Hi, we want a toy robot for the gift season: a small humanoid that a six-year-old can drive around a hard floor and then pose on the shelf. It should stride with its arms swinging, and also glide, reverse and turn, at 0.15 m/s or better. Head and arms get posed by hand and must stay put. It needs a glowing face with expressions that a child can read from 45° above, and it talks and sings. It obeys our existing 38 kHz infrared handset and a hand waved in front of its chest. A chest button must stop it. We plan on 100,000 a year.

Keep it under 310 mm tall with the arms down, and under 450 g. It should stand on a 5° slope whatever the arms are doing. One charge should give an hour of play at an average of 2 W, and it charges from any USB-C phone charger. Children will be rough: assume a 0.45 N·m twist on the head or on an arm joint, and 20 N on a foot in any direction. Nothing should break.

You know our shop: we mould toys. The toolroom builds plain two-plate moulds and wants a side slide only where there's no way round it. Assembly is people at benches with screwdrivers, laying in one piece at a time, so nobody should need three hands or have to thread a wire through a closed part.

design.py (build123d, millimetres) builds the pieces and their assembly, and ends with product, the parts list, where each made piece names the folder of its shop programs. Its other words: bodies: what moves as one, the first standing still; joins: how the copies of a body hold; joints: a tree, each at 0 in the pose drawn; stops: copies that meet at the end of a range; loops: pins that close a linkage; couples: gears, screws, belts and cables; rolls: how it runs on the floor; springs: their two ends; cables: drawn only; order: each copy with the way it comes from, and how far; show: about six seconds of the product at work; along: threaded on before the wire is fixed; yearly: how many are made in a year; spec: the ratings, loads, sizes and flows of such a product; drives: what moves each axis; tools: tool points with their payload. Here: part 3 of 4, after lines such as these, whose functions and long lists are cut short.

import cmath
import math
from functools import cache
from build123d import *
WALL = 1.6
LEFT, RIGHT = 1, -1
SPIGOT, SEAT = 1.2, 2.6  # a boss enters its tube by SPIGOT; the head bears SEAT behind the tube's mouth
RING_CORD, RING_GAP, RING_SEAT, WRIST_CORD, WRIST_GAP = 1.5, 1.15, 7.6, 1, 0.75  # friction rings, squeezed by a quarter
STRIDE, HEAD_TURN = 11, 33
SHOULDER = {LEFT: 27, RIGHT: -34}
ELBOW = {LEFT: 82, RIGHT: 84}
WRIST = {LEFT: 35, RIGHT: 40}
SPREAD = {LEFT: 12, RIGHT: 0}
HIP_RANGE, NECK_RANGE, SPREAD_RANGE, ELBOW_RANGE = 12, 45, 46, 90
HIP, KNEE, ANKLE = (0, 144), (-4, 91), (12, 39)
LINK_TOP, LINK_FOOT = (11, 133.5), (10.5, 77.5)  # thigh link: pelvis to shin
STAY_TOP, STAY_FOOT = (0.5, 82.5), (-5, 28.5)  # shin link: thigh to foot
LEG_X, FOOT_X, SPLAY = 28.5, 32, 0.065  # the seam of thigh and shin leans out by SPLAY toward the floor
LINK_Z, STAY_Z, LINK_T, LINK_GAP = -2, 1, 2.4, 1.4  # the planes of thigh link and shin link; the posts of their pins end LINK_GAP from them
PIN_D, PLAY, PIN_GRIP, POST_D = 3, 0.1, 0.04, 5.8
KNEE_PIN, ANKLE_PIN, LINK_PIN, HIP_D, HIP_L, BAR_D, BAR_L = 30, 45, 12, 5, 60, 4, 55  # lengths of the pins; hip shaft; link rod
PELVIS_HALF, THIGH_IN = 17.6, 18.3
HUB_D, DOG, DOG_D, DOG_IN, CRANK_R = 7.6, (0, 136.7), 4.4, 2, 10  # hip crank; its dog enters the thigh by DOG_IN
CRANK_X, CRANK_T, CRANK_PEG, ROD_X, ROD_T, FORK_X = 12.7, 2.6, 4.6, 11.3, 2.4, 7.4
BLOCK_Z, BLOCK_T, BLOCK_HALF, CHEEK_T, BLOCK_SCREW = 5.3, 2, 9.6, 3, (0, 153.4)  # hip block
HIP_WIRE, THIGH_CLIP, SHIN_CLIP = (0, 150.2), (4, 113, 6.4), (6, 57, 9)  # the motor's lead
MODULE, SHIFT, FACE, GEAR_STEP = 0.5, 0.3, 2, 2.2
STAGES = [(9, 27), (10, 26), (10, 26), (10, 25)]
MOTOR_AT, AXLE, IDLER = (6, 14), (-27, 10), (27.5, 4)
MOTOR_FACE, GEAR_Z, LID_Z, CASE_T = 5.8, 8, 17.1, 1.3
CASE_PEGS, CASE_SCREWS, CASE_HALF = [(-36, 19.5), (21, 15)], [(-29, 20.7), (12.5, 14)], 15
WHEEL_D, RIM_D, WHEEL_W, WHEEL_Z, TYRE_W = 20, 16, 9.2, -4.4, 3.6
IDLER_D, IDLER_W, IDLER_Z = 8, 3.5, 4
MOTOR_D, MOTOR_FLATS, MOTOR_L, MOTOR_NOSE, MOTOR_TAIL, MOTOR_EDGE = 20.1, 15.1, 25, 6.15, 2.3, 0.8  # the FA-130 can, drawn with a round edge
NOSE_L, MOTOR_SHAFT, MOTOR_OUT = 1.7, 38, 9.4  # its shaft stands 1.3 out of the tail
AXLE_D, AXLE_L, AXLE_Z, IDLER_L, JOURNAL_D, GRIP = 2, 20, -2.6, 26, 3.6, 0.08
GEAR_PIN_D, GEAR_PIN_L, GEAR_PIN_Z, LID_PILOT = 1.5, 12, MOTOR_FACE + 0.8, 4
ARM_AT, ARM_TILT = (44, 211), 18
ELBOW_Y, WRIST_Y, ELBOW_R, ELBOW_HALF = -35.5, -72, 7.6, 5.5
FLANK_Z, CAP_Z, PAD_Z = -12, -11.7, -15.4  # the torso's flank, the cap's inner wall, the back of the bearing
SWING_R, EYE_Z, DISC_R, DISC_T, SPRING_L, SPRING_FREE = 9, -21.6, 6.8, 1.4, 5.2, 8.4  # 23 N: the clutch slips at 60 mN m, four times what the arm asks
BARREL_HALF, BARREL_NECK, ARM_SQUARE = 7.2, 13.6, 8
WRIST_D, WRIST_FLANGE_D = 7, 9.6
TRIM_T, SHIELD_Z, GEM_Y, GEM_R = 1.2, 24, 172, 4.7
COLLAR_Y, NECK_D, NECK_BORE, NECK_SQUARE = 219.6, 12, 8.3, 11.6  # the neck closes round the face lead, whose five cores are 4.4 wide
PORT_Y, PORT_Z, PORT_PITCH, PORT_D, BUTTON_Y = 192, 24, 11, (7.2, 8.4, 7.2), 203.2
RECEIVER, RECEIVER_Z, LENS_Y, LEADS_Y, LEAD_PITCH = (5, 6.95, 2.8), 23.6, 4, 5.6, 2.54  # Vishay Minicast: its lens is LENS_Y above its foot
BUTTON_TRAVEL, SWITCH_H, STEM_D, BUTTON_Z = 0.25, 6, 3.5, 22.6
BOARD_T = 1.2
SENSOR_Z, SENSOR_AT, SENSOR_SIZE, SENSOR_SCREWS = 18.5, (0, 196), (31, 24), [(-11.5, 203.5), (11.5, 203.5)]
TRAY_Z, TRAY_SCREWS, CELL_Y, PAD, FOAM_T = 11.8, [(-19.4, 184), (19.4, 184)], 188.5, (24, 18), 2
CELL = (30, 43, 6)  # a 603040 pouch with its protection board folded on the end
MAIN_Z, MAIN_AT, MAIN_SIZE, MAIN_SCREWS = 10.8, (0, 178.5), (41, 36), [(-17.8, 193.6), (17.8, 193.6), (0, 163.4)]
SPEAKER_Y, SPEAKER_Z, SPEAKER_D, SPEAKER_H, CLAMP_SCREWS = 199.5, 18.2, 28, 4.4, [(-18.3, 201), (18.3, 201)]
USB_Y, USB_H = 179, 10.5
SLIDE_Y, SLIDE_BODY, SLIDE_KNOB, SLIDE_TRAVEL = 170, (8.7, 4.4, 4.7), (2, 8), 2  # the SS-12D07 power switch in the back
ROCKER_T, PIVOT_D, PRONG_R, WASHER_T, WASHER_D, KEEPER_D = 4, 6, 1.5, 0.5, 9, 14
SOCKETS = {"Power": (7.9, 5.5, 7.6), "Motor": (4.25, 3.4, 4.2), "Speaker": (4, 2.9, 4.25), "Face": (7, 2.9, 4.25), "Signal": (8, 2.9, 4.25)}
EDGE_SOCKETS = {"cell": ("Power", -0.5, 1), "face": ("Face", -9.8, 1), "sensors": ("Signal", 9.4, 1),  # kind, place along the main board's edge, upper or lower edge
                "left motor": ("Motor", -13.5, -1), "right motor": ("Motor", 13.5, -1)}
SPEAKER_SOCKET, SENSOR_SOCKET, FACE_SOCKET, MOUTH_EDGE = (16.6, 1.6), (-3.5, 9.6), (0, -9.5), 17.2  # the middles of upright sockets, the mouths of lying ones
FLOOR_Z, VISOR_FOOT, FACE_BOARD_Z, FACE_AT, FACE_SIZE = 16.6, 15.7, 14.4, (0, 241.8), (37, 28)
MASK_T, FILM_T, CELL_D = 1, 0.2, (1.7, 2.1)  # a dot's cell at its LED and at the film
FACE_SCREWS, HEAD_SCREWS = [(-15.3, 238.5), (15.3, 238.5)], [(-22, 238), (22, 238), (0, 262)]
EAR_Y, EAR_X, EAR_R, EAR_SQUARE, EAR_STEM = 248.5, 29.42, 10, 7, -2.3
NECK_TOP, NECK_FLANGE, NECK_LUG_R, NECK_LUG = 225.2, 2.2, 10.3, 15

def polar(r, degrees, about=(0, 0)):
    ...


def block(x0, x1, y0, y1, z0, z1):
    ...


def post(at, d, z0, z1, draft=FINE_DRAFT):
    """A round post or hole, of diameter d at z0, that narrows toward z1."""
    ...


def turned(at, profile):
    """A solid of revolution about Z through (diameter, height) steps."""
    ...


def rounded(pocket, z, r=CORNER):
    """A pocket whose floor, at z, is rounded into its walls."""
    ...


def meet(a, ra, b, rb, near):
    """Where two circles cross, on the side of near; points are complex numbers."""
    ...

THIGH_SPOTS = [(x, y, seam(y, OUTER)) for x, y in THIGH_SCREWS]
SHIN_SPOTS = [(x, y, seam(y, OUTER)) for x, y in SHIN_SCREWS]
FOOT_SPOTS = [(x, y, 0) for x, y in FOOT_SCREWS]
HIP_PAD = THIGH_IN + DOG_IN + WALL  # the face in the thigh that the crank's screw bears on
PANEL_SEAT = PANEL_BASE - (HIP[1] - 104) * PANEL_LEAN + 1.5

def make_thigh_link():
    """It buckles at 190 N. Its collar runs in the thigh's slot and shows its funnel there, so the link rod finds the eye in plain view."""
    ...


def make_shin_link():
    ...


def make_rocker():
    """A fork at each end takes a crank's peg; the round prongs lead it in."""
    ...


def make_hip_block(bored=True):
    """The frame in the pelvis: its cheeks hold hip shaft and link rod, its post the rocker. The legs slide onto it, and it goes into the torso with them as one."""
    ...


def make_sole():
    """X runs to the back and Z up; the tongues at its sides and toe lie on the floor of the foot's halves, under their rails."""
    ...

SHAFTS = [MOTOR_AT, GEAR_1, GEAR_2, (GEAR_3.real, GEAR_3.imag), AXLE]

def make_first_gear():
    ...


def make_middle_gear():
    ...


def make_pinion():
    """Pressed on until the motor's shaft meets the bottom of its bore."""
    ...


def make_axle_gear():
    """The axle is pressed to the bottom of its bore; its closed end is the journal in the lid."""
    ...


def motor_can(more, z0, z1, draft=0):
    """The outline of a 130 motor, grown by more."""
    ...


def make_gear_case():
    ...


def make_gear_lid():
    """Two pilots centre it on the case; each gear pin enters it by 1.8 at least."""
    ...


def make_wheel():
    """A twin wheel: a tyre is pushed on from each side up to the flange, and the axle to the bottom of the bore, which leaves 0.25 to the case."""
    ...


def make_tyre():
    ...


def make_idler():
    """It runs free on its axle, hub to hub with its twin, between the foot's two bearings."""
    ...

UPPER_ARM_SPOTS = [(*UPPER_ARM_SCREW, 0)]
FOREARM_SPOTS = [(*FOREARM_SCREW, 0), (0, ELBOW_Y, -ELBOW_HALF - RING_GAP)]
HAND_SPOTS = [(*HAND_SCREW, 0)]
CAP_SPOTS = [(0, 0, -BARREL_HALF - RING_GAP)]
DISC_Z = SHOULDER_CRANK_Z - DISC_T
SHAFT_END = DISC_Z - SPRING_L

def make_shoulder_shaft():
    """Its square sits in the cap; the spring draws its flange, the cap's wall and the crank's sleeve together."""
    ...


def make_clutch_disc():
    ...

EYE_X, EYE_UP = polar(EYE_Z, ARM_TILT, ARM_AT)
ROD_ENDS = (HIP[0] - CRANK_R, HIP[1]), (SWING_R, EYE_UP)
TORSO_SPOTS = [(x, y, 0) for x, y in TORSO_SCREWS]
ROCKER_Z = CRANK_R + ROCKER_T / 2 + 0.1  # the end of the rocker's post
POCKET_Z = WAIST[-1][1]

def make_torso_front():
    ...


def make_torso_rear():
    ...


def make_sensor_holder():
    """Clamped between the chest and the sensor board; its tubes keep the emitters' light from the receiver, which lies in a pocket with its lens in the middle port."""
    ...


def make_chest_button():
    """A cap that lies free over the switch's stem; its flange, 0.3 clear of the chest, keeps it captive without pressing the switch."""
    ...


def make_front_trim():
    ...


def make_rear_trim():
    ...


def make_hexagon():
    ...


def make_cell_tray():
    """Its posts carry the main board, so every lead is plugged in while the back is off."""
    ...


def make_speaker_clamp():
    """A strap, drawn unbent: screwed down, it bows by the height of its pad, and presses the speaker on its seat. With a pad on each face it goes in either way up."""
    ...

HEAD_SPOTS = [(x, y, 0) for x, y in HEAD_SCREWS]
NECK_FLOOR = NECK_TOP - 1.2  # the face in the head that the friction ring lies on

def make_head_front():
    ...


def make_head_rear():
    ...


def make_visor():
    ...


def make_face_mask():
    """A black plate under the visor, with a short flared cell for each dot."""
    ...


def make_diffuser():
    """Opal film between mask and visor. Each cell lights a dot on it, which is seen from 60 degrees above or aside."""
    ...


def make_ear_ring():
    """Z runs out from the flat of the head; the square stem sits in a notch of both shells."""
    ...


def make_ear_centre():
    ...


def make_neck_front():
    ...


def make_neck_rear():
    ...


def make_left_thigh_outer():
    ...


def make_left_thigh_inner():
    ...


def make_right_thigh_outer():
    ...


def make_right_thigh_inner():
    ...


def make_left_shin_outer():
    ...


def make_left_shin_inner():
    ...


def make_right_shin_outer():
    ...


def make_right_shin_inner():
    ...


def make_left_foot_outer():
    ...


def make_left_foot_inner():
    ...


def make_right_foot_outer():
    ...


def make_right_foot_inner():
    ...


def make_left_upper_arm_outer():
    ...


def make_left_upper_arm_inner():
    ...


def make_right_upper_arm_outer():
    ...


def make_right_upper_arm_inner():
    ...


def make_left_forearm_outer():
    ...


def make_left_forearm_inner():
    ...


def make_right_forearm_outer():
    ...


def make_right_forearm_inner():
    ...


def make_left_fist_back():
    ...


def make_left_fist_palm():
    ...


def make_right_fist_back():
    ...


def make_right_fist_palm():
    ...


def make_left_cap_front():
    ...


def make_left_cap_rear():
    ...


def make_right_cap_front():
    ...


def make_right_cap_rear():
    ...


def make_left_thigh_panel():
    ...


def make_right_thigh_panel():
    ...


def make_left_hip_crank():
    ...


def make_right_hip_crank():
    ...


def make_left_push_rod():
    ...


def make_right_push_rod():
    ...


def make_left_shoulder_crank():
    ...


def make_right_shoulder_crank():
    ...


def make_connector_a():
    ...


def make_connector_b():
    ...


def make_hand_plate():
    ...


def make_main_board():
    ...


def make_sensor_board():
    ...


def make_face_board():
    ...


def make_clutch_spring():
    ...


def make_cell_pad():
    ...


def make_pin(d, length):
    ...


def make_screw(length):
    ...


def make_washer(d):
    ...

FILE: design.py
def make_o_ring(bore, cord):
    with BuildPart() as rubber:
        Torus((bore + cord) / 2, cord / 2)
    return rubber.part


def make_motor():
    """Can, end cap and two terminals of a 130 motor; the front face is z = 0."""
    with BuildPart() as motor:
        add(rounded(motor_can(0, 0, -MOTOR_L), 0, MOTOR_EDGE).moved(Pos(-MOTOR_AT[0], -MOTOR_AT[1])))
        add([post((0, 0), MOTOR_NOSE, 0, NOSE_L, 0), post((0, 0), 10, -MOTOR_L, -MOTOR_L - MOTOR_TAIL, 0)] + [block(x - 0.8, x + 0.8, 7.5, 9.5, -24, -23.7) for x in (-3, 3)])
        add(post((0, 0), AXLE_D + 0.06, -30, 2, 0), mode=Mode.SUBTRACT)
    return motor.part


def make_motor_shaft():
    with BuildPart() as shaft:
        add(post((0, 0), AXLE_D, MOTOR_OUT - MOTOR_SHAFT, MOTOR_OUT, 0))
    return shaft.part


def make_cell():
    with BuildPart() as cell:
        Box(*CELL, align=(Align.CENTER, Align.CENTER, Align.MIN))
        fillet(cell.edges().filter_by(Axis.Y), 1.5)
    return cell.part


def make_speaker():
    with BuildPart() as speaker:
        add(turned((0, 0), [(SPEAKER_D - 3, -0.6), (SPEAKER_D - 3, 0), (SPEAKER_D, 0), (SPEAKER_D, -1.8), (16, -2.6), (16, -SPEAKER_H)]))
    return speaker.part


def make_usb_socket():
    """USB-C receptacle, upright: shell 8.94 x 3.26, mouth 8.34 x 2.56."""
    with BuildPart() as usb:
        with BuildSketch():
            SlotOverall(8.94, 3.26)
        extrude(amount=USB_H)
        with BuildSketch(Plane.XY.offset(USB_H)):
            SlotOverall(8.34, 2.56)
            Rectangle(6.7, 0.7, mode=Mode.SUBTRACT)
        extrude(amount=-6.2, mode=Mode.SUBTRACT)
    return usb.part


def make_socket(wide, deep, high):
    with BuildPart() as shroud:
        add(block(-wide / 2, wide / 2, -deep / 2, deep / 2, 0, high))
        add(make_plug(wide - 0.04, deep, high), mode=Mode.SUBTRACT)
    return shroud.part


def make_plug(wide, deep, high):
    """The rib on its side keys it in its socket."""
    with BuildPart() as plug:
        add([block(0.5 - wide / 2, wide / 2 - 0.5, 0.5 - deep / 2, deep / 2 - 0.5, 1.5, high + 1.8), block(-0.5, 0.5, 0, deep / 2, 2.5, high + 1.8)])
    return plug.part


def make_optic():
    """A flangeless 5 mm infrared emitter."""
    with BuildPart() as optic:
        Cylinder(2.5, 8.6, align=(Align.CENTER, Align.CENTER, Align.MIN))
        fillet(optic.edges().sort_by(Axis.Z)[-1], 2.4)
    return optic.part


def make_receiver():
    """A Minicast receiver that lies on its back with its leads formed down to the board, which is z = 0; its lens is on the Z axis."""
    (wide, tall, thick), face = RECEIVER, RECEIVER_Z - SENSOR_Z
    with BuildPart() as receiver:
        add(block(-wide / 2, wide / 2, -LENS_Y, tall - LENS_Y, face - thick, face))
        with Locations((0, 0, face)):
            Sphere(2)
        for x in (-LEAD_PITCH, 0, LEAD_PITCH):
            add([block(x - 0.25, x + 0.25, -LEADS_Y - 0.25, 0.5 - LENS_Y, face - 1.7, face - 1.2), block(x - 0.25, x + 0.25, -LEADS_Y - 0.25, 0.25 - LEADS_Y, 0, face - 1.2)])
    return receiver.part


def make_power_switch():
    (long, wide, high), knob = SLIDE_BODY, SLIDE_KNOB[0]
    with BuildPart() as case:
        add(block(-long / 2, long / 2, -wide / 2, wide / 2, 0, high))
        add(block(-(knob + SLIDE_TRAVEL) / 2, (knob + SLIDE_TRAVEL) / 2, -knob / 2 - 0.03, knob / 2 + 0.03, 1.97, high), mode=Mode.SUBTRACT)
    return case.part


def make_power_slider():
    knob, proud = SLIDE_KNOB
    with BuildPart() as slider:
        add(block(-knob / 2, knob / 2, -knob / 2, knob / 2, 2, SLIDE_BODY[2] + proud))
    return slider.part


def make_switch():
    with BuildPart() as switch:
        add(block(-3, 3, -3, 3, 0, 3.4))
        add(post((0, 0), STEM_D + 0.06, 2 - BUTTON_TRAVEL, 4, 0), mode=Mode.SUBTRACT)
    return switch.part


def make_switch_plunger():
    with BuildPart() as plunger:
        add(post((0, 0), STEM_D, 2, SWITCH_H, 0))
    return plunger.part


# ---- The pose

HANDS, NAME, COPY = (LEFT, RIGHT), {LEFT: "left", RIGHT: "right"}, {LEFT: 1, RIGHT: 2}


def turn(at, degrees):
    return Pos(*at) * Rot(0, 0, degrees) * Pos(-at[0], -at[1])


def facing(frame, way, x, y, z):
    """A place in a frame, seen from its +Z (way 1) or its -Z side (way -1)."""
    return frame * Pos(x, y, way * z) * Rot(0 if way > 0 else 180, 0, 0)


def leg_angles(hip):
    """How thigh link, shin, shin link and foot have turned against the torso, and how far the ankle has risen."""
    h, k0, a0, r, l0, m0, f0 = (complex(*p) for p in (HIP, KNEE, ANKLE, LINK_TOP, LINK_FOOT, STAY_TOP, STAY_FOOT))
    k, m = (h + (p - h) * cmath.rect(1, math.radians(hip)) for p in (k0, m0))
    l = meet(k, abs(l0 - k0), r, abs(l0 - r), k + l0 - k0)
    a = k + (a0 - k0) * (l - k) / (l0 - k0)
    f = meet(a, abs(f0 - a0), m, abs(f0 - m0), a + f0 - a0)
    return *(math.degrees(cmath.phase(q)) for q in ((l - r) / (l0 - r), (l - k) / (l0 - k0), (f - m) / (f0 - m0), (f - a) / (f0 - a0))), (a - a0).imag


def swing_angles(hip):
    """How the shoulder crank and the push rod have turned."""
    (low0, high0), low, swing = (complex(*p) for p in ROD_ENDS), complex(*polar(-CRANK_R, hip, HIP)), 0
    for _ in range(12):
        high = complex(SWING_R * math.cos(swing), EYE_UP + SWING_R * math.sin(swing) / math.cos(math.radians(ARM_TILT)))
        swing += (abs(high0 - low0) - abs(high - low)) / SWING_R
    return math.degrees(swing), math.degrees(cmath.phase((high - low) / (high0 - low0)))


def gear_angles():
    """Each wheel of the train is turned so that a gap faces the tooth that drives it."""
    angles = [0]
    for (small, large), a, b in zip(STAGES, SHAFTS, SHAFTS[1:]):
        line = math.degrees(math.atan2(b[1] - a[1], b[0] - a[0]))
        angles.append(line + 180 - (180 - (line - angles[-1]) * small) / large)
    return angles


BASE = Pos(0, 0, -min(leg_angles(h * STRIDE)[-1] for h in HANDS))
TRUNK = BASE * Plane.XZ.location
BACK = TRUNK * Rot(0, 180, 0)
FACE_ON = TRUNK * Rot(0, HEAD_TURN, 0)
NAPE = FACE_ON * Rot(0, 180, 0)
ACROSS = BASE * Plane.YZ.location
ROCKER_TURN = -math.degrees(math.asin(CRANK_R * math.sin(math.radians(STRIDE)) / FORK_X))
ROCKER = TRUNK * Pos(0, HIP[1], CRANK_R) * Rot(0, 0, ROCKER_TURN)
MAIN = BACK * Pos(*MAIN_AT, MAIN_Z - BOARD_T)
SENSORS = TRUNK * Pos(*SENSOR_AT, SENSOR_Z - BOARD_T)
DISPLAY = FACE_ON * Pos(*FACE_AT, FACE_BOARD_Z - BOARD_T)


def frames(hand):
    hip = hand * STRIDE
    (bar, lower, stay, sole, _), (swing, rod) = leg_angles(hip), swing_angles(hip)
    leg, across = ACROSS * Pos(0, 0, hand * LEG_X), Rot(0, -90 * hand, 0)
    at = {"crank": ACROSS * turn(HIP, hip), "thigh": leg * turn(HIP, hip), "thigh link": leg * turn(LINK_TOP, bar) * Pos(0, 0, hand * LINK_Z)}
    at["shin"] = at["thigh"] * turn(KNEE, lower - hip)
    at["shin link"] = at["thigh"] * turn(STAY_TOP, stay - hip) * Pos(0, 0, hand * STAY_Z)
    at["foot"] = at["shin"] * turn(ANKLE, sole - lower) * Pos(0, 0, hand * (FOOT_X - LEG_X))
    at["push rod"] = at["crank"] * turn(ROD_ENDS[0], rod - hip)
    at["root"] = BASE * Pos(hand * ARM_AT[0], 0, ARM_AT[1]) * Rot(0, -hand * ARM_TILT, 0) * Plane.YZ.location
    at["swing"], at["shoulder"] = at["root"] * Rot(0, 0, swing), at["root"] * Rot(0, 0, -SHOULDER[hand])
    at["cap"] = at["shoulder"] * across
    at["connector"] = at["cap"] * Rot(0, 0, SPREAD[hand])
    at["upper arm"] = at["connector"] * across.inverse()
    at["forearm"] = at["upper arm"] * turn((0, ELBOW_Y), -ELBOW[hand])
    at["hand"] = at["forearm"] * Rot(0, hand * WRIST[hand], 0)
    at["ear"] = FACE_ON * Pos(hand * EAR_X, EAR_Y) * Rot(0, 90 * hand, 0)
    return at


AT = {hand: frames(hand) for hand in HANDS}
L, R = AT[LEFT], AT[RIGHT]
GEAR_TURN = gear_angles()


def gear_at(hand, shaft):
    return AT[hand]["foot"] * Pos(*SHAFTS[shaft], GEAR_Z + max(shaft - 1, 0) * GEAR_STEP) * Rot(0, 0, GEAR_TURN[shaft])


def along(frame, hand, a, b):
    """A link's place in its frame, from a toward b, with its Z toward the other leg."""
    return frame * Pos(*a) * Rot(0, 0, math.degrees(math.atan2(b[1] - a[1], b[0] - a[0]))) * Rot(90 + 90 * hand, 0, 0)


def sideways(frame, x, y, up, kind):
    """A socket that lies under a board with its mouth at y, facing up or down."""
    return frame * Pos(x, y - up * SOCKETS[kind][2], -SOCKETS[kind][1] / 2) * Rot(0, 0, 90 - 90 * up) * Rot(-90, 0, 0)


def closing(frame, way, spots):
    """The screws that close a pair of halves from the side way."""
    return [facing(frame, way, x, y, SEAT - z) for x, y, z in spots]


# Screws and washers by what they hold: (body, places)
LONG = {"head": ("head", closing(NAPE, 1, HEAD_SPOTS)), "torso": ("torso", closing(BACK, 1, TORSO_SPOTS)),
        "face": ("head", [facing(FACE_ON, -1, *at, BOARD_T - FACE_BOARD_Z) for at in FACE_SCREWS])}
SHORT = {"hexagon": ("torso", [facing(TRUNK, -1, 0, GEM_Y, WALL - POCKET_Z)]),
         "sensors": ("torso", [facing(TRUNK, -1, *at, BOARD_T - SENSOR_Z) for at in SENSOR_SCREWS]),
         "tray": ("torso", [facing(TRUNK, -1, *at, BOARD_T - TRAY_Z) for at in TRAY_SCREWS]),
         "rocker": ("torso", [facing(TRUNK, 1, 0, HIP[1], ROCKER_Z + WASHER_T)]),
         "block": ("torso", [facing(TRUNK, -1, *BLOCK_SCREW, -BLOCK_Z)]),
         "clamp": ("torso", [facing(BACK, -1, *at, 1.5 + SPEAKER_H - SPEAKER_Z) for at in CLAMP_SCREWS]),
         "main": ("torso", [facing(BACK, 1, *at, MAIN_Z) for at in MAIN_SCREWS])}
for hand in HANDS:
    at, n = AT[hand], NAME[hand]
    for part, spots in (("thigh", THIGH_SPOTS), ("shin", SHIN_SPOTS), ("foot", FOOT_SPOTS), ("upper arm", UPPER_ARM_SPOTS), ("forearm", FOREARM_SPOTS), ("hand", HAND_SPOTS)):
        LONG[f"{n} {part}"] = f"{n} {part}", closing(at[part], -hand, spots)
    LONG[f"{n} cap"] = f"{n} shoulder", closing(at["cap"], -hand, CAP_SPOTS)
    LONG[f"{n} gearbox"] = f"{n} foot", [at["foot"] * Pos(*spot, LID_Z + CASE_T) for spot in CASE_SCREWS]
    LONG[f"{n} crank"] = f"{n} thigh", [facing(at["crank"], hand, *DOG, HIP_PAD)]
    SHORT[f"{n} panel"] = f"{n} thigh", [facing(at["thigh"], hand, *HIP, PANEL_SEAT)]
    SHORT[f"{n} clutch"] = f"{n} shoulder", [facing(at["shoulder"], -hand, 0, 0, WASHER_T - SHAFT_END)]
    SHORT[f"{n} ear"] = "head", [facing(at["ear"], -1, 0, 0, WASHER_T - EAR_STEM)]
WASHERS = ["rocker", "left ear", "right ear"]
# Each plug and socket: kind, place, board
PLUGS = {name: (kind, sideways(MAIN, x, up * MOUTH_EDGE, up, kind), "Main board-1") for name, (kind, x, up) in EDGE_SOCKETS.items()} | {
    "speaker": ("Speaker", MAIN * Pos(*SPEAKER_SOCKET, BOARD_T), "Main board-1"), "display": ("Face", facing(DISPLAY, -1, *FACE_SOCKET, 0), "Face board-1"),
    "chest": ("Signal", sideways(SENSORS, *SENSOR_SOCKET, 1, "Signal"), "Sensor board-1")}
LINK_PINS = [AT[h][body] * Pos(*at, h * z - LINK_PIN / 2) for h in HANDS for body, at, z in (("thigh", STAY_TOP, STAY_Z), ("shin", LINK_FOOT, LINK_Z), ("foot", STAY_FOOT, STAY_Z + LEG_X - FOOT_X))]
SLIDE = BACK * Pos(0, SLIDE_Y, MAIN_Z)
CELL_Z = TRAY_Z - BOARD_T - FOAM_T - CELL[2]


def mated(kind, make):
    part = make(*SOCKETS[kind])
    return [place * part for what, place, _ in PLUGS.values() if what == kind]


if __name__ == "__main__":
    long_screw, short_screw, washer, keeper = make_screw(8), make_screw(6), make_washer(WASHER_D), make_washer(KEEPER_D)
    ear_ring, ear_centre, optic, plate = make_ear_ring(), make_ear_centre(), make_optic(), make_hand_plate()
    shaft, disc, spring, half_a, half_b = make_shoulder_shaft(), make_clutch_disc(), make_clutch_spring(), make_connector_a(), make_connector_b()
    thigh_link, shin_link, sole, case, lid, motor, rotor = make_thigh_link(), make_shin_link(), make_sole(), make_gear_case(), make_gear_lid(), make_motor(), make_motor_shaft()
    pinion, first_gear, middle_gear, axle_gear, wheel, tyre, idler = make_pinion(), make_first_gear(), make_middle_gear(), make_axle_gear(), make_wheel(), make_tyre(), make_idler()
    FEET = L["foot"], R["foot"]
    assembly = Compound(children=[
        TRUNK * make_torso_front(),  # Torso front-1
        BACK * make_torso_rear(),  # Torso rear-1
        TRUNK * make_front_trim(),  # Front trim-1
        BACK * make_rear_trim(),  # Rear trim-1
        TRUNK * make_hexagon(),  # Hexagon-1
        TRUNK * Pos(0, BUTTON_Y) * make_chest_button(),  # Chest button-1
        TRUNK * make_sensor_holder(),  # Sensor holder-1
        SENSORS * make_sensor_board(),  # Sensor board-1
        *[TRUNK * Pos(s * PORT_PITCH, PORT_Y, SENSOR_Z) * optic for s in HANDS],  # Infrared LED
        TRUNK * Pos(0, PORT_Y, SENSOR_Z) * make_receiver(),  # Infrared receiver-1
        TRUNK * Pos(0, BUTTON_Y, SENSOR_Z) * make_switch(),  # Switch-1
        TRUNK * Pos(0, BUTTON_Y, SENSOR_Z) * make_switch_plunger(),  # Switch plunger-1
        TRUNK * make_cell_tray(),  # Cell tray-1
        TRUNK * Pos(0, CELL_Y, CELL_Z + CELL[2]) * make_cell_pad(),  # Cell pad-1
        TRUNK * Pos(0, CELL_Y, CELL_Z) * make_cell(),  # Cell-1
        BACK * Pos(0, SPEAKER_Y, SPEAKER_Z) * make_speaker(),  # Speaker-1
        BACK * make_speaker_clamp(),  # Speaker clamp-1
        MAIN * make_main_board(),  # Main board-1
        BACK * Pos(0, USB_Y, MAIN_Z) * make_usb_socket(),  # USB socket-1
        SLIDE * make_power_switch(),  # Power switch-1
        SLIDE * Pos(SLIDE_TRAVEL / 2, 0) * make_power_slider(),  # Power slider-1
        *mated("Power", make_socket),  # Power socket
        *mated("Power", make_plug),  # Power plug
        *mated("Motor", make_socket),  # Motor socket
        *mated("Motor", make_plug),  # Motor plug
        *mated("Speaker", make_socket),  # Speaker socket
        *mated("Speaker", make_plug),  # Speaker plug
        *mated("Face", make_socket),  # Face socket
        *mated("Face", make_plug),  # Face plug
        *mated("Signal", make_socket),  # Signal socket
        *mated("Signal", make_plug),  # Signal plug
        TRUNK * make_neck_front(),  # Neck front-1
        BACK * make_neck_rear(),  # Neck rear-1
        TRUNK * Pos(0, (NECK_TOP + NECK_FLOOR) / 2) * Rot(90, 0, 0) * make_o_ring(NECK_D, RING_CORD),  # Neck friction ring-1
        FACE_ON * make_head_front(),  # Head front-1
        NAPE * make_head_rear(),  # Head rear-1
        FACE_ON * make_visor(),  # Visor-1
        FACE_ON * make_face_mask(),  # Face mask-1
        FACE_ON * Pos(0, 0, FLOOR_Z + MASK_T) * make_diffuser(),  # Diffuser-1
        DISPLAY * make_face_board(),  # Face board-1
        *[AT[h]["ear"] * ear_ring for h in HANDS],  # Ear ring
        *[AT[h]["ear"] * ear_centre for h in HANDS],  # Ear centre
        L["swing"] * make_left_shoulder_crank(),  # Left shoulder crank-1
        R["swing"] * make_right_shoulder_crank(),  # Right shoulder crank-1
        *[facing(AT[h]["shoulder"], h, 0, 0, 0) * shaft for h in HANDS],  # Shoulder shaft
        *[facing(AT[h]["shoulder"], h, 0, 0, DISC_Z + DISC_T / 2) * disc for h in HANDS],  # Clutch disc
        *[facing(AT[h]["shoulder"], h, 0, 0, SHAFT_END) * spring for h in HANDS],  # Clutch spring
        L["cap"] * make_left_cap_front(),  # Left cap front-1
        L["cap"] * make_left_cap_rear(),  # Left cap rear-1
        R["cap"] * make_right_cap_front(),  # Right cap front-1
        R["cap"] * make_right_cap_rear(),  # Right cap rear-1
        *[AT[h]["connector"] * half_a for h in HANDS],  # Connector A
        *[AT[h]["connector"] * half_b for h in HANDS],  # Connector B
        *[facing(AT[h]["cap"], -h, 0, 0, BARREL_HALF + RING_GAP / 2) * make_o_ring(4.5, RING_CORD) for h in HANDS],  # Friction ring
        *[facing(AT[h]["forearm"], -h, 0, ELBOW_Y, ELBOW_HALF + RING_GAP / 2) * make_o_ring(4.5, RING_CORD) for h in HANDS],  # Friction ring
        *[AT[h]["hand"] * Pos(0, WRIST_Y + WALL + WRIST_GAP / 2) * Rot(90, 0, 0) * make_o_ring(WRIST_D, WRIST_CORD) for h in HANDS],  # Wrist friction ring
        L["upper arm"] * make_left_upper_arm_outer(),  # Left upper arm outer-1
        L["upper arm"] * make_left_upper_arm_inner(),  # Left upper arm inner-1
        R["upper arm"] * make_right_upper_arm_outer(),  # Right upper arm outer-1
        R["upper arm"] * make_right_upper_arm_inner(),  # Right upper arm inner-1
        L["forearm"] * make_left_forearm_outer(),  # Left forearm outer-1
        L["forearm"] * make_left_forearm_inner(),  # Left forearm inner-1
        R["forearm"] * make_right_forearm_outer(),  # Right forearm outer-1
        R["forearm"] * make_right_forearm_inner(),  # Right forearm inner-1
        L["hand"] * make_left_fist_back(),  # Left fist back-1
        L["hand"] * make_left_fist_palm(),  # Left fist palm-1
        R["hand"] * make_right_fist_back(),  # Right fist back-1
        R["hand"] * make_right_fist_palm(),  # Right fist palm-1
        *[AT[h]["hand"] * Rot(0, 90 - 90 * h, 0) * plate for h in HANDS],  # Hand plate
        L["push rod"] * make_left_push_rod(),  # Left push rod-1
        R["push rod"] * make_right_push_rod(),  # Right push rod-1
        ROCKER * make_rocker(),  # Rocker-1
        L["crank"] * make_left_hip_crank(),  # Left hip crank-1
        R["crank"] * make_right_hip_crank(),  # Right hip crank-1
        TRUNK * make_hip_block(),  # Hip block-1
        ACROSS * Pos(*HIP, -HIP_L / 2) * make_pin(HIP_D, HIP_L),  # Hip shaft-1
        ACROSS * Pos(*LINK_TOP, -BAR_L / 2) * make_pin(BAR_D, BAR_L),  # Link rod-1
        L["thigh"] * make_left_thigh_outer(),  # Left thigh outer-1
        L["thigh"] * make_left_thigh_inner(),  # Left thigh inner-1
        R["thigh"] * make_right_thigh_outer(),  # Right thigh outer-1
        R["thigh"] * make_right_thigh_inner(),  # Right thigh inner-1
        L["thigh"] * make_left_thigh_panel(),  # Left thigh panel-1
        R["thigh"] * make_right_thigh_panel(),  # Right thigh panel-1
        *[along(AT[h]["thigh link"], h, LINK_TOP, LINK_FOOT) * thigh_link for h in HANDS],  # Thigh link
        *[along(AT[h]["shin link"], h, STAY_TOP, STAY_FOOT) * shin_link for h in HANDS],  # Shin link
        *[place * make_pin(PIN_D, LINK_PIN) for place in LINK_PINS],  # Link pin
        *[AT[h]["shin"] * Pos(*KNEE, -KNEE_PIN / 2) * make_pin(PIN_D, KNEE_PIN) for h in HANDS],  # Knee pin
        L["shin"] * make_left_shin_outer(),  # Left shin outer-1
        L["shin"] * make_left_shin_inner(),  # Left shin inner-1
        R["shin"] * make_right_shin_outer(),  # Right shin outer-1
        R["shin"] * make_right_shin_inner(),  # Right shin inner-1
        *[place * Pos(*ANKLE, -ANKLE_PIN / 2) * make_pin(PIN_D, ANKLE_PIN) for place in FEET],  # Ankle pin
        L["foot"] * make_left_foot_outer(),  # Left foot outer-1
        L["foot"] * make_left_foot_inner(),  # Left foot inner-1
        R["foot"] * make_right_foot_outer(),  # Right foot outer-1
        R["foot"] * make_right_foot_inner(),  # Right foot inner-1
        *[place * Rot(-90, 0, 0) * sole for place in FEET],  # Sole
        *[place * case for place in FEET],  # Gear case
        *[place * lid for place in FEET],  # Gear lid
        *[place * Pos(*MOTOR_AT, MOTOR_FACE) * motor for place in FEET],  # Motor
        *[place * Pos(*MOTOR_AT, MOTOR_FACE) * rotor for place in FEET],  # Motor shaft
        *[gear_at(h, 0) * pinion for h in HANDS],  # Pinion
        *[gear_at(h, 1) * first_gear for h in HANDS],  # First gear
        *[gear_at(h, k) * middle_gear for h in HANDS for k in (2, 3)],  # Middle gear
        *[gear_at(h, 4) * axle_gear for h in HANDS],  # Axle gear
        *[place * Pos(*at, GEAR_PIN_Z) * make_pin(GEAR_PIN_D, GEAR_PIN_L) for place in FEET for at in SHAFTS[1:4]],  # Gear pin
        *[place * Pos(*AXLE, AXLE_Z) * make_pin(AXLE_D, AXLE_L) for place in FEET],  # Axle
        *[place * Pos(*AXLE, WHEEL_Z) * wheel for place in FEET],  # Wheel
        *[facing(place * Pos(*AXLE, WHEEL_Z + WHEEL_W / 2), s, 0, 0, WHEEL_W / 2 - TYRE_W) * tyre for place in FEET for s in HANDS],  # Tyre
        *[place * Pos(*IDLER, -IDLER_L / 2) * make_pin(AXLE_D, IDLER_L) for place in FEET],  # Idler axle
        *[facing(place, s, *IDLER, IDLER_Z) * idler for place in FEET for s in HANDS],  # Idler
        *[place * long_screw for _, places in LONG.values() for place in places],  # Long screw
        *[place * short_screw for _, places in SHORT.values() for place in places],  # Short screw
        *[SHORT[job][1][0] * Pos(0, 0, -WASHER_T) * washer for job in WASHERS],  # Washer
        *[SHORT[f"{NAME[h]} clutch"][1][0] * Pos(0, 0, -WASHER_T) * keeper for h in HANDS],  # Keeper washer
    ])


# ---- The product

WHITE, PINK, BLACK, NATURAL, POM = "#eceff2 plastic", "#f0187c plastic", "#161618 plastic", "#e6e0cf plastic", "acetal (POM)"
SIDES = ("Left", "Right")

MOULDED = {("ABS", WHITE): ["Torso front", "Torso rear", "Head front", "Head rear", "Neck front", "Neck rear", "Hand plate", "Sole", "Cell tray", "Speaker clamp", "Hip block"] + [
               f"{s} {part} {half}" for s in SIDES for part in ("upper arm", "forearm", "thigh", "shin", "foot") for half in ("outer", "inner")],
           ("ABS", PINK): ["Hexagon", "Chest button", "Ear centre"] + [f"{s} cap {half}" for s in SIDES for half in ("front", "rear")],
           ("ABS", BLACK): ["Front trim", "Rear trim", "Sensor holder", "Face mask", "Ear ring", "Connector A", "Connector B", "Gear case", "Gear lid", "Wheel"] + [
               f"{s} {part}" for s in SIDES for part in ("fist back", "fist palm", "thigh panel")],
           (POM, NATURAL): ["Shoulder shaft", "Clutch disc", "Rocker", "Thigh link", "Shin link", "Pinion", "First gear", "Middle gear", "Axle gear", "Idler"] + [
               f"{s} {part}" for s in SIDES for part in ("shoulder crank", "push rod")],
           ("PA6-GF30", NATURAL): [f"{s} hip crank" for s in SIDES], ("TPE", "black rubber"): ["Tyre"],
           ("PC", "#0c1218 plastic"): ["Visor"]}  # the visor is smoked, and the dots shine through it
MADE = {**MOULDED, ("FR4", "green plastic"): ["Main board", "Sensor board", "Face board"], ("spring steel", "steel"): ["Clutch spring"], ("foam", "black foam"): ["Cell pad"],
        ("PET", WHITE): ["Diffuser"]}
MOTOR_NAME, SWITCH_NAME = "brushed DC motor, size 130, knurled shaft, built-in suppressor, with its lead and plug, 3.7 V 0.25 A, 9000 rpm, 0.9 A stalled", "tactile switch 6 x 6 x 6, 12 V 50 mA, with its own return spring"
SLIDE_NAME = "slide switch SS-12D07 G8, 50 V 0.5 A, with its own detent"
FAMILY = {"Power": "JST PH {}, 2 ways, 2 A", "Motor": "Molex PicoBlade {}, 2 ways, 1 A", "Speaker": "JST SH {}, 2 ways, 1 A", "Face": "JST SH {}, 5 ways, 1 A", "Signal": "JST SH {}, 6 ways, 1 A"}


def bought(name, finish, material, grams):
    return {"bought": name, "finish": finish, "material": material, "grams": grams}


pieces = {name: {"folder": name.lower().replace(" ", "_"), "material": material, "finish": finish} for (material, finish), names in MADE.items() for name in names} | {
    "Long screw": {"bought": "TAPPING 2x8"}, "Short screw": {"bought": "TAPPING 2x6"}, "Washer": bought("flat washer 2.2 x 9 x 0.5", "zinc steel", "steel", 0.25),
    "Keeper washer": bought("flat washer 2.2 x 14 x 0.5", "zinc steel", "steel", 0.6),
    **{name: {"bought": f"ISO2338 {d}x{length}"} for name, d, length in (("Hip shaft", HIP_D, HIP_L), ("Link rod", BAR_D, BAR_L), ("Knee pin", PIN_D, KNEE_PIN), ("Ankle pin", PIN_D, ANKLE_PIN),
                                                                        ("Link pin", PIN_D, LINK_PIN), ("Gear pin", GEAR_PIN_D, GEAR_PIN_L))},
    "Axle": bought("knurled toy axle 2 x 20", "steel", "steel", 0.5), "Idler axle": bought("plain toy axle 2 x 26", "steel", "steel", 0.6),
    "Friction ring": {"bought": "ORING 4.5x1.5"}, "Wrist friction ring": {"bought": "ORING 7x1"}, "Neck friction ring": {"bought": "ORING 12x1.5"},
    "Motor": bought(MOTOR_NAME, "zinc steel", "steel", 16), "Motor shaft": bought(MOTOR_NAME, "steel", "steel", 0.85),
    "Cell": bought("lithium polymer cell 603040, 43 long as a pack, 3.7 V 600 mAh, with a protection circuit that has its own thermistor", "aluminium", "aluminium", 13),
    "Speaker": bought("speaker 28 mm, 8 ohm 0.5 W", "zinc steel", "steel", 5), "USB socket": bought("USB-C receptacle, upright, 5 V 3 A", "stainless steel", "steel", 1),
    **{f"{kind} {part}": bought(name.format(word), WHITE, "PA6", 0.1) for kind, name in FAMILY.items() for part, word in (("socket", "header"), ("plug", "plug"))},
    "Power switch": bought(SLIDE_NAME, "zinc steel", "steel", 0.5), "Power slider": bought(SLIDE_NAME, BLACK, "PA6", 0.05),
    "Infrared LED": bought("infrared LED 5 mm, flangeless, 940 nm, 20 mA, 0.03 W", "#59606b plastic", "epoxy", 0.3), "Infrared receiver": bought("infrared receiver TSOP38238, Minicast, formed leads, 38 kHz, 2.5 to 5.5 V", BLACK, "epoxy", 0.3),
    "Switch": bought(SWITCH_NAME, BLACK, "PA6", 0.2), "Switch plunger": bought(SWITCH_NAME, BLACK, "PA6", 0.05)}
pieces["Speaker clamp"]["flexible"] = True


def spot(frame, x=0, y=0, z=0):
    return [round(v, 4) for v in (frame * Pos(x, y, z)).position]


def way(frame, x=0, y=0, z=0):
    return [round(a - b, 4) for a, b in zip(spot(frame, x, y, z), spot(frame))]


def copies(name, *numbers):
    return [f"{name}-{k}" for k in numbers]


def screws(job):
    name, table = ("Long screw", LONG) if job in LONG else ("Short screw", SHORT)
    jobs = [key for key, (_, places) in table.items() for _ in places]
    return [f"{name}-{k}" for k, key in enumerate(jobs, 1) if key == job]


def washer_of(job):
    return f"Washer-{WASHERS.index(job) + 1}"


def plug(name, part="plug"):
    kind = PLUGS[name][0]
    return f"{kind} {part}-{[key for key, (what, *_) in PLUGS.items() if what == kind].index(name) + 1}"


def plug_in(name):
    """A plug of the main board's edge is brought in from the open back, and then pushed along the board."""
    kind, place, _ = PLUGS[name]
    return {"put": [plug(name)], "path": [way(place, z=SOCKETS[kind][2]), way(BACK, z=20)]} if name in EDGE_SOCKETS else put(plug(name), place, 3.5, z=1)


def hinge(name, on, moves, frame, at, axis=(0, 0, 1), **more):
    return {"name": name, "type": "hinge", "on": on, "moves": moves, "at": spot(frame, *at), "axis": way(frame, *axis), **more}


def put(what, frame, travel, x=0, y=0, z=0):
    return {"put": [what] if isinstance(what, str) else what, "from": way(frame, x, y, z), "travel": travel}


def group(name, first, *steps):
    return {"group": name, "steps": [{"put": [first]}, *steps]}


def lead(colour, *runs, pole=0, d=0.8):
    """One core of a lead. Each run is (body, frame, points); a point carries half the step from one core to the next, and pole counts these half steps."""
    points = [(body, Vector(spot(frame, *(Vector(p[:3]) + Vector(p[3:]) * pole)))) for body, frame, run in runs for p in run]
    steps = [(b - a) / (b - a).length ** 2 for (_, a), (_, b) in zip(points, points[1:])]
    ways = [(a + b).normalized() for a, b in zip(steps[:1] + steps, steps + steps[-1:])]
    return {"d": d, "finish": f"{colour} plastic", "through": [[body, [round(v, 3) for v in at], [round(v, 3) for v in to]] for (body, at), to in zip(points, ways)]}


def wires(*runs, cores=2, d=0.8):
    return [lead(colour, *runs, pole=cores - 1 - 2 * k, d=d) for k, colour in enumerate(("red", "black", "yellow", "green", "blue", "white")[:cores])]


def across(by, *points):
    return [(*p, *by) for p in points]


bodies = {"right foot": [], "torso": ["Torso front-1", "Torso rear-1", "Front trim-1", "Rear trim-1", "Hexagon-1", "Sensor holder-1", "Sensor board-1", "Infrared receiver-1", "Switch-1",
                                      "Cell tray-1", "Cell pad-1", "Cell-1", "Speaker-1", "Speaker clamp-1", "Main board-1", "USB socket-1", "Neck front-1", "Neck rear-1", "Neck friction ring-1", "Hip shaft-1", "Link rod-1",
                                      "Hip block-1", "Power switch-1", washer_of("rocker"), *copies("Infrared LED", 1, 2),
                                      *[plug(name, part) for name in PLUGS if name != "display" for part in ("socket", "plug")]],
          "head": ["Head front-1", "Head rear-1", "Visor-1", "Face mask-1", "Diffuser-1", "Face board-1", plug("display", "socket"), plug("display"), *copies("Ear ring", 1, 2), *copies("Ear centre", 1, 2),
                   washer_of("left ear"), washer_of("right ear")],
          "button": ["Chest button-1", "Switch plunger-1"], "rocker": ["Rocker-1"], "slider": ["Power slider-1"]}
joins = [["Rear trim-1", "Torso rear-1", "glue"], ["Cell pad-1", "Cell tray-1", "glue"], ["Cell pad-1", "Cell-1", "glue"], ["USB socket-1", "Main board-1", "solder"], ["Power switch-1", "Main board-1", "solder"],
         *[[part, "Sensor board-1", "solder"] for part in ("Infrared LED-1", "Infrared LED-2", "Infrared receiver-1", "Switch-1")],
         *[[plug(name, "socket"), host, "solder"] for name, (_, _, host) in PLUGS.items()], *[[plug(name), plug(name, "socket"), "press"] for name in PLUGS]]
joints = [hinge("neck", "torso", "head", TRUNK, (0, COLLAR_Y + 2, 0), (0, 1, 0), range=[-NECK_RANGE - HEAD_TURN, NECK_RANGE - HEAD_TURN], holds_by=["Neck friction ring-1", "Head front-1"]),
          hinge("rocker", "torso", "rocker", ROCKER, (0, 0, 0)),
          {"name": "button", "type": "slide", "on": "torso", "moves": "button", "at": spot(TRUNK, 0, BUTTON_Y, SENSOR_Z + SWITCH_H), "axis": [0, 1, 0], "range": [0, BUTTON_TRAVEL],
           "holds_by": ["Switch-1", "Switch plunger-1"]},
          {"name": "power", "type": "slide", "on": "torso", "moves": "slider", "at": spot(SLIDE, z=3), "axis": way(SLIDE, x=-1), "range": [0, SLIDE_TRAVEL], "holds_by": ["Power switch-1", "Power slider-1"]}]
stops = [{"joint": "neck", "at": s * NECK_RANGE - HEAD_TURN, "between": ["Neck rear-1", "Head rear-1"]} for s in (-1, 1)]
stops += [{"joint": "button", "at": BUTTON_TRAVEL, "between": ["Switch plunger-1", "Switch-1"]}]  # at rest the switch's own cover stops it
stops += [{"joint": "power", "at": end, "between": ["Power slider-1", "Power switch-1"]} for end in (0, SLIDE_TRAVEL)]
loops, couples, springs, drives, cables, legs, arms, ears = [], [], [], [], [], [], [], []
RATIO = math.prod(large / small for small, large in STAGES)  # 50.7: 9000 rpm at the motor is 178 rpm, or 0.19 m/s, at the wheels
RUNNING, LIMITED, EFFICIENCY = 0.00048, 0.0012, 0.7  # N m at the motor at 0.25 A and at the driver's limit of 0.51 A, and what four moulded stages pass on; the tyres slip at 0.008 N m

for hand in HANDS:
    at, n, s, k, hip = AT[hand], NAME[hand], NAME[hand].title(), COPY[hand], hand * STRIDE
    pair = 2 * k - 1, 2 * k
    train = [f"Pinion-{k}", f"First gear-{k}", *copies("Middle gear", *pair), f"Axle gear-{k}"]
    turning, pins = [f"{n} {part}" for part in ("rotor", "gear 1", "gear 2", "gear 3", "wheels")], copies("Gear pin", 3 * k - 2, 3 * k - 1, 3 * k)
    link_pin = dict(zip(("thigh", "shin", "foot"), copies("Link pin", 3 * k - 2, 3 * k - 1, 3 * k)))
    half = lambda part, which: f"{s} {part} {which}-1"
    halves = lambda part: [half(part, "outer"), half(part, "inner")]
    bodies |= {f"{n} foot": [*halves("foot"), f"Sole-{k}", f"Gear case-{k}", f"Gear lid-{k}", f"Motor-{k}", f"Ankle pin-{k}", f"Idler axle-{k}", link_pin["foot"], *pins],
               f"{n} shin": [*halves("shin"), f"Knee pin-{k}", link_pin["shin"]], f"{n} thigh": [*halves("thigh"), f"{s} thigh panel-1", f"{s} hip crank-1", link_pin["thigh"]],
               f"{n} thigh link": [f"Thigh link-{k}"], f"{n} shin link": [f"Shin link-{k}"], f"{n} push rod": [f"{s} push rod-1"], f"{n} crank": [f"{s} shoulder crank-1"],
               f"{n} shoulder": [half("cap", "front"), half("cap", "rear"), f"Shoulder shaft-{k}", f"Clutch disc-{k}", f"Clutch spring-{k}", f"Keeper washer-{k}", f"Friction ring-{k}"],
               f"{n} upper arm": [*halves("upper arm"), f"Connector A-{k}", f"Connector B-{k}"], f"{n} forearm": [*halves("forearm"), f"Friction ring-{k + 2}"],
               f"{n} hand": [half("fist", "back"), half("fist", "palm"), f"Hand plate-{k}", f"Wrist friction ring-{k}"], f"{n} idlers": copies("Idler", *pair)}
    bodies |= {body: [gear] for body, gear in zip(turning, train)}
    bodies[turning[0]] += [f"Motor shaft-{k}"]
    bodies[turning[4]] += [f"Axle-{k}", f"Wheel-{k}", *copies("Tyre", *pair)]
    joins += [[train[0], f"Motor shaft-{k}", "press"], [train[4], f"Axle-{k}", "press"], [f"Motor-{k}", f"Gear case-{k}", "press"], [f"Hand plate-{k}", half("fist", "back"), "glue"]]
    joins += [[f"Wheel-{k}", f"Axle-{k}", "press"], *[[f"Tyre-{j}", f"Wheel-{k}", "press"] for j in pair]]
    joins += [[pin, half(part, "outer"), "press"] for part, pin in (*link_pin.items(), ("shin", f"Knee pin-{k}"), ("foot", f"Ankle pin-{k}"))]

    # Knee and ankle follow the hip, so the hip's dog stops all three. Both feet stand on the floor; the joints run upward from the right one
    bend = lambda angle: {"hip": angle, "knee": leg_angles(angle)[1] - angle, "ankle": leg_angles(angle)[3] - leg_angles(angle)[1]}
    for name, above, below, frame, pivot in (("hip", "torso", f"{n} thigh", at["crank"], (*HIP, hand * PELVIS_HALF)), ("knee", f"{n} thigh", f"{n} shin", at["shin"], (*KNEE, 0)),
                                             ("ankle", f"{n} shin", f"{n} foot", at["foot"], (*ANKLE, 0))):
        reach = sorted(round(bend(end)[name] - bend(hip)[name], 2) for end in (-HIP_RANGE, HIP_RANGE))
        joints.append(hinge(f"{n} {name}", *(above, below)[::hand], frame, pivot, (0, 0, hand), range=reach))
        for end, shell in ((-HIP_RANGE, "Torso front-1"), (HIP_RANGE, "Torso rear-1")):
            stops.append({"joint": f"{n} {name}", "at": round(bend(end)[name] - bend(hip)[name], 2), "between": [f"{s} hip crank-1", shell]})
    joints += [hinge(f"{n} thigh link", "torso", f"{n} thigh link", at["thigh link"], (*LINK_TOP, 0)), hinge(f"{n} shin link", f"{n} thigh", f"{n} shin link", at["shin link"], (*STAY_TOP, 0)),
               hinge(f"{n} push rod", f"{n} thigh", f"{n} push rod", at["push rod"], (*ROD_ENDS[0], hand * ROD_X)),
               hinge(f"{n} arm swing", "torso", f"{n} crank", at["root"], (0, 0, hand * (FLANK_Z - 1.5))),
               hinge(f"{n} shoulder", f"{n} crank", f"{n} shoulder", at["root"], (0, 0, hand * (FLANK_Z - 2)), (0, 0, -1), after={f"{n} arm spread": SPREAD_RANGE - SPREAD[hand]},
                     holds_by=[f"Clutch disc-{k}", f"{s} shoulder crank-1"]),  # spread, the arm passes over the head
               hinge(f"{n} arm spread", f"{n} shoulder", f"{n} upper arm", at["cap"], (0, 0, 0), range=[-SPREAD[hand], SPREAD_RANGE - SPREAD[hand]],
                     holds_by=[f"Friction ring-{k}", f"Connector {'B' if hand == LEFT else 'A'}-{k}"]),
               hinge(f"{n} elbow", f"{n} upper arm", f"{n} forearm", at["upper arm"], (0, ELBOW_Y, 0), (0, 0, -1), range=[-ELBOW[hand], ELBOW_RANGE - ELBOW[hand]],
                     holds_by=[f"Friction ring-{k + 2}", half("upper arm", "inner")]),
               hinge(f"{n} wrist", f"{n} forearm", f"{n} hand", at["forearm"], (0, WRIST_Y + 0.8, 0), (0, 1, 0), holds_by=[f"Wrist friction ring-{k}", half("forearm", "outer")]),
               hinge(f"{n} idlers", f"{n} foot", f"{n} idlers", at["foot"], (*IDLER, 0))]
    joints += [hinge(body, f"{n} foot", body, gear_at(hand, j), (0, 0, FACE / 2)) for j, body in enumerate(turning)]
    stops += [{"joint": f"{n} arm spread", "at": end - SPREAD[hand], "between": [half("cap", "front"), f"Connector {'A' if hand == LEFT else 'B'}-{k}"]} for end in (0, SPREAD_RANGE)]
    stops += [{"joint": f"{n} elbow", "at": end - ELBOW[hand], "between": [half("upper arm", "outer"), half("forearm", "outer")]} for end in (0, ELBOW_RANGE)]
    slip = CRANK_R * (1 - math.cos(math.radians(STRIDE))), hand * FORK_X * (1 - math.cos(math.radians(ROCKER_TURN)))  # of the rocker's fork, across and along the crank's peg
    loops += [{"between": [f"{n} thigh link", f"{n} shin"], "at": spot(at["thigh link"], *LINK_FOOT), "axis": [1, 0, 0]},
              {"between": [f"{n} shin link", f"{n} foot"], "at": spot(at["shin link"], *STAY_FOOT), "axis": [1, 0, 0]},
              {"between": [f"{n} crank", f"{n} push rod"], "type": "slot", "at": spot(at["push rod"], *ROD_ENDS[1], hand * EYE_X), "axis": [0, 1, 0], "along": way(at["root"], z=1)},
              {"between": [f"{n} thigh", "rocker"], "type": "slot", "at": spot(ROCKER, hand * FORK_X), "axis": way(at["crank"], slip[1], 0, -slip[0]), "along": way(at["crank"], slip[0], 0, slip[1])}]
    couples += [{"follows": turning[j], "drive": turning[j + 1], "ratio": -large / small, "between": train[j:j + 2]} for j, (small, large) in enumerate(STAGES)]
    springs.append({"copy": f"Clutch spring-{k}", "from": [f"{n} shoulder", spot(at["shoulder"], z=hand * SHAFT_END)], "to": [f"{n} shoulder", spot(at["shoulder"], z=hand * DISC_Z)]})
    drives.append({"joint": turning[4], "by": [f"Motor-{k}", f"Motor shaft-{k}"], "rated": round(RUNNING * RATIO * EFFICIENCY, 3), "peak": round(LIMITED * RATIO * EFFICIENCY, 3),
                   "speed": round(9000 * 6 / RATIO), "brake": False})

    # A leg is stacked on its outer halves: pins, drive, the motor's lead in its clips, links, then the inner halves, whose notches fall over the lead
    foot_at, inward = at["foot"], lambda what, travel: put(what, at["foot"], travel, z=-hand)
    legs += [group(f"{n} wheel", f"Wheel-{k}", put(f"Tyre-{pair[0]}", foot_at, 8, z=1), put(f"Tyre-{pair[1]}", foot_at, 8, z=-1)),
             group(f"{n} axle", train[4], put(f"Axle-{k}", foot_at, 10, z=-1)),
             group(f"{n} gearbox", f"Gear case-{k}", put([f"Motor-{k}", f"Motor shaft-{k}"], foot_at, 25, z=-1), put(pins, foot_at, 15, z=1), *[put(gear, foot_at, 15, z=1) for gear in train[:4]],
                   put(f"@{n} axle", foot_at, 25, z=1), put(f"Gear lid-{k}", foot_at, 10, z=1), put(screws(f"{n} gearbox"), foot_at, 10, z=1), put(f"@{n} wheel", foot_at, 25, z=-1)),
             group(f"{n} chassis", f"Sole-{k}", put(f"@{n} gearbox", foot_at, 15, y=1)),
             group(f"{n} hip", half("thigh", "inner"), inward(f"{s} hip crank-1", 10), put(screws(f"{n} crank"), foot_at, 15, z=hand)),
             group(f"{n} thigh shell", half("thigh", "outer"), put(f"{s} thigh panel-1", foot_at, 10, z=hand), put(screws(f"{n} panel"), foot_at, 10, z=hand), inward(link_pin["thigh"], 15)),
             group(f"{n} shin shell", half("shin", "outer"), inward([f"Knee pin-{k}", link_pin["shin"]], 25)),
             group(f"{n} leg", half("foot", "outer"), inward([f"Ankle pin-{k}", link_pin["foot"], f"Idler axle-{k}"], 30), inward(f"@{n} chassis", 50),
                   *[inward(f"Idler-{j}", 30) for j in pair[::hand]], inward(f"@{n} shin shell", 50), inward(f"@{n} thigh shell", 35), inward([f"Shin link-{k}", f"Thigh link-{k}"], 25),
                   inward(f"@{n} hip", 25), inward(half("shin", "inner"), 30), inward(half("foot", "inner"), 35), *[inward(screws(f"{n} {part}"), 35) for part in ("thigh", "shin", "foot")],
                   inward(f"{s} push rod-1", 12))]
    near, far = ("A", "B")[::hand]
    arms += [group(f"{n} fist", half("fist", "back"), put(f"Hand plate-{k}", at["hand"], 15, z=hand), put(half("fist", "palm"), at["hand"], 15, z=-hand), put(screws(f"{n} hand"), at["hand"], 20, z=-hand),
                   {"put": [f"Wrist friction ring-{k}"], "in_place": "opened"}),
             group(f"{n} connector", f"Connector {near}-{k}", put(f"Connector {far}-{k}", at["cap"], 10, z=-hand)),
             group(f"{n} arm", half("upper arm", "outer"), put(f"@{n} connector", at["upper arm"], 20, z=-hand), put(half("upper arm", "inner"), at["upper arm"], 20, z=-hand),
                   put(screws(f"{n} upper arm"), at["upper arm"], 20, z=-hand), put(half("forearm", "outer"), at["forearm"], 25, z=hand), put(f"@{n} fist", at["forearm"], 30, z=-hand),
                   put(f"Friction ring-{k + 2}", at["forearm"], 10, z=-hand), put(half("forearm", "inner"), at["forearm"], 20, z=-hand), put(screws(f"{n} forearm"), at["forearm"], 20, z=-hand),
                   put(half("cap", "front"), at["cap"], 25, z=hand), put(f"Shoulder shaft-{k}", at["cap"], 20, z=-hand), put(f"Friction ring-{k}", at["cap"], 10, z=-hand),
                   put(half("cap", "rear"), at["cap"], 20, z=-hand), put(screws(f"{n} cap"), at["cap"], 20, z=-hand),
                   *[put(part, at["root"], 16, z=-hand) for part in (f"{s} shoulder crank-1", f"Clutch disc-{k}", f"Clutch spring-{k}", f"Keeper washer-{k}", screws(f"{n} clutch"))])]
    ears.append(group(f"{n} ear", f"Ear ring-{k}", put(f"Ear centre-{k}", at["ear"], 8, z=1), put(washer_of(f"{n} ear"), at["ear"], 5, z=-1), put(screws(f"{n} ear"), at["ear"], 8, z=-1)))

for table in (LONG, SHORT):
    for job, (body, _) in table.items():
        bodies[body] += screws(job)

# Each leg slides onto the hip block: first on the hip shaft, 8 mm later on the link rod, last into the rocker. Arms, legs and head are then laid in the front shell one by one,
# and the push rods swung down onto their pegs. All leads come with their plugs on; they are plugged in with the back off, the cell's last. Only the speaker's long lead reaches the back.
# The neck's halves close round the face lead, and its friction ring, slit with a blade, goes on from the side.
order = [*legs, *arms, *ears,
         group("display", "Face board-1", put(plug("display", "socket"), DISPLAY, 6, z=-1), plug_in("display")),
         group("neck", "Neck front-1", put("Neck rear-1", BACK, 10, z=1), {"put": ["Neck friction ring-1"], "in_place": "opened"}),
         group("head", "Head front-1", *[put(part, FACE_ON, 15, z=1) for part in ("Face mask-1", "Diffuser-1", "Visor-1")], put("@display", FACE_ON, 20, z=-1), put(screws("face"), FACE_ON, 25, z=-1),
               put("@left ear", FACE_ON, 15, z=-1), put("@right ear", FACE_ON, 15, z=-1), put("@neck", FACE_ON, 20, z=-1), put("Head rear-1", NAPE, 25, z=1), put(screws("head"), NAPE, 30, z=1)),
         group("sensors", "Sensor board-1", put(["Infrared LED-1", "Infrared LED-2", "Infrared receiver-1"], SENSORS, 6, z=1), put(["Switch-1", "Switch plunger-1"], SENSORS, 6, z=1),
               put(plug("chest", "socket"), SENSORS, 6, z=-1), plug_in("chest")),
         group("controller", "Main board-1", put(["USB socket-1", plug("speaker", "socket")], MAIN, 6, z=1), put(["Power switch-1", "Power slider-1"], MAIN, 6, z=1),
               put([plug(name, "socket") for name in EDGE_SOCKETS], MAIN, 6, z=-1)),
         group("back", "Torso rear-1", put("Rear trim-1", BACK, 25, z=1), put("Speaker-1", BACK, 25, z=-1), put("Speaker clamp-1", BACK, 20, z=-1), put(screws("clamp"), BACK, 25, z=-1)),
         group("legs", "Hip block-1", *[put(part, TRUNK, 10, z=1) for part in ("Rocker-1", washer_of("rocker"), screws("rocker"))], put(["Hip shaft-1", "Link rod-1"], TRUNK, 45, x=1),
               *[put(f"@{NAME[h]} leg", TRUNK, 30, x=h) for h in HANDS]),
         {"put": ["Torso front-1"]}, put("Front trim-1", TRUNK, 30, z=1), put("Hexagon-1", TRUNK, 10, z=1),
         *[put(part, TRUNK, 35, z=-1) for part in (screws("hexagon"), "Chest button-1", "Sensor holder-1", "@sensors", screws("sensors"), "Cell tray-1", screws("tray"), "Cell pad-1", "Cell-1",
                                                   "@left arm", "@right arm", "@legs", screws("block"), "@head", "@controller", screws("main"))],
         *[plug_in(name) for name in ("left motor", "right motor", "sensors", "face", "speaker", "cell")], put("@back", TRUNK, 35, z=-1), put(screws("torso"), TRUNK, 35, z=-1)]

# Rails: VBAT, 3.7 V from the cell by 26 AWG wires, a 1.1 A resettable fuse and a MOSFET that the slide switch in the back turns off; 0.7 A in play, 1.4 A with both motors jammed;
# +3V0, 60 mA from a linear regulator, for controller, sound memory and sensors; +5V, 55 mA from a step-up converter, for the face; AWAKE, 1 mA from a controller's pin, off in sleep;
# VBUS, 5 V 0.25 A from the USB-C socket to the charger, which works with the switch off too; the controller senses it, and then locks the motors out.
# Each motor: one bridge of a DRV8833, limited to 0.51 A (1.1 W in a jammed motor), by a red and a black 28 AWG wire through hip, knee and ankle. The controller reads the shunts
# and stops a jammed motor after a second. At rest the bridges are open, so a toy that is pushed along rolls. There is no brake or encoder.
# In a stride the feet take turns at 0.19 and 0.14 m/s; the show below, which is slower, rests one foot at a time.
# Speaker: 0.4 W from a class D amplifier, by a lead of 80 mm; speech and songs come from a 2 MB flash. Face LEDs: two shift registers and five row MOSFETs, by a five-core lead through the neck.
# Infrared LEDs, receiver and chest button: the controller's pins, by a six-core lead. The button cuts both bridges through a diode, whatever the controller does, and sends it to sleep.


def leaving(name, half_pitch, body="torso"):
    """The run of a lead straight out of its plug."""
    kind, place, _ = PLUGS[name]
    return body, place, across((half_pitch, 0, 0), *[(0, 0, SOCKETS[kind][2] + out) for out in (1.8, 2.1)])


def entering(name, half_pitch, body="torso"):
    body, place, run = leaving(name, half_pitch, body)
    return body, place, run[::-1]


for hand in HANDS:
    at, n, pair = AT[hand], NAME[hand], (0, 0, 0.45 * hand)
    tag_y, tag_z, outboard = MOTOR_AT[1] + 9.5, MOTOR_FACE - 23.85, lambda *points: [(x, y, hand * z) for x, y, z in points]
    held = lambda x, y, z: [(x, y + dy, z + 2) for dy in (-1.5, 1.5)]
    cables += wires((f"{n} foot", at["foot"], [(MOTOR_AT[0], tag_y, tag_z, 3, 0, 0), (MOTOR_AT[0] + 1, tag_y + 0.2, tag_z + 1.5, 2.8, 0, 0), (10, tag_y + 1.5, -10, 0.6, 0, 0)] + across((0.45, 0, 0), (10, 27.5, -2.5), (7.8, 31, 0.8 * hand))),
                    (f"{n} shin", at["shin"], across(pair, *outboard((6.6, 37, 5.5), *held(*SHIN_CLIP), (12.5, 67, 7.5), (15.8, 77, 4.6), (13.4, 85, 3.8)))),
                    (f"{n} thigh", at["thigh"], across(pair, *outboard((10.5, 92, 3.8), (7.6, 103, 6.6), *held(*THIGH_CLIP), (1, 127, 4), (-6.5, 138, 0))) + across((0.2, 0.1, 0.4 * hand), *outboard((-5.4, 146.4, -1.6)))
                     + across((0.45, 0, 0), *outboard((-1, HIP_WIRE[1] - 0.5, -4.8), (*HIP_WIRE, -9.4)))),
                    ("torso", TRUNK, across((0, 0, -0.45), (hand * 16, HIP_WIRE[1], 0)) + across((0.45 * hand, 0, 0), (hand * 13, 149.8, -3.4), (hand * 12.4, 147.6, -8.6))
                     + across((0, -0.2, -0.4), (hand * 12.6, 149, -12.6)) + across((-0.45, 0, 0), (hand * 13, 153.4, -12), (hand * 13.4, 156, -8.6))),
                    entering(f"{n} motor", -0.6))
cables += wires(("torso", TRUNK, across((0.6, 0, 0), (-0.5, CELL_Y + CELL[1] / 2, 5.6), (-0.5, 212.2, 4.4), (-0.5, 212.6, -0.6), (0, 209, -7.2), (0.5, 204.5, -8.4), (0.5, 200.5, -7.1))), entering("cell", -1), d=1)
cables += wires(("torso", BACK, across((0.45, 0, 0), (7, 191, SPEAKER_Z - 2.3)) + across((0, 0, 0.45), (3, 187, 14.4), (-6, 185, 14.6), (-12.5, 179, 15.2), (-13, 171, 15.2), (-7.5, 165.8, 14.6), (6, 165.8, 14.6))
                 + across((-0.45, 0, 0), (13, 169.6, 15), (15.6, 174.6, 17.4), (16.5, 177.8, 18.9))), entering("speaker", -0.5), d=0.6)
flat = (0.45, 0, 0)
cables += wires(leaving("face", -0.5), ("torso", TRUNK, across(flat, (9.6, 202, -8.8), (8.4, 207.5, -9.6), (5.5, 211.5, -5), (2, 214.4, -1.6), (0, COLLAR_Y - 2, 0), (0, NECK_TOP, 0))),
                ("head", FACE_ON, across(flat, (0, 230.6, 2.2))), entering("display", 0.5, "head"), cores=5)
cables += wires(leaving("sensors", -0.5), ("torso", TRUNK, across(flat, (-9.2, 202, -8.8), (-8.4, 207, -9), (-7.5, 211, -3), (-7, 212.8, 5.5), (-6, 212.8, 12))), entering("chest", 0.5), cores=6)

STEP = round(abs(spot(L["foot"])[1] - spot(R["foot"])[1]) * 2)
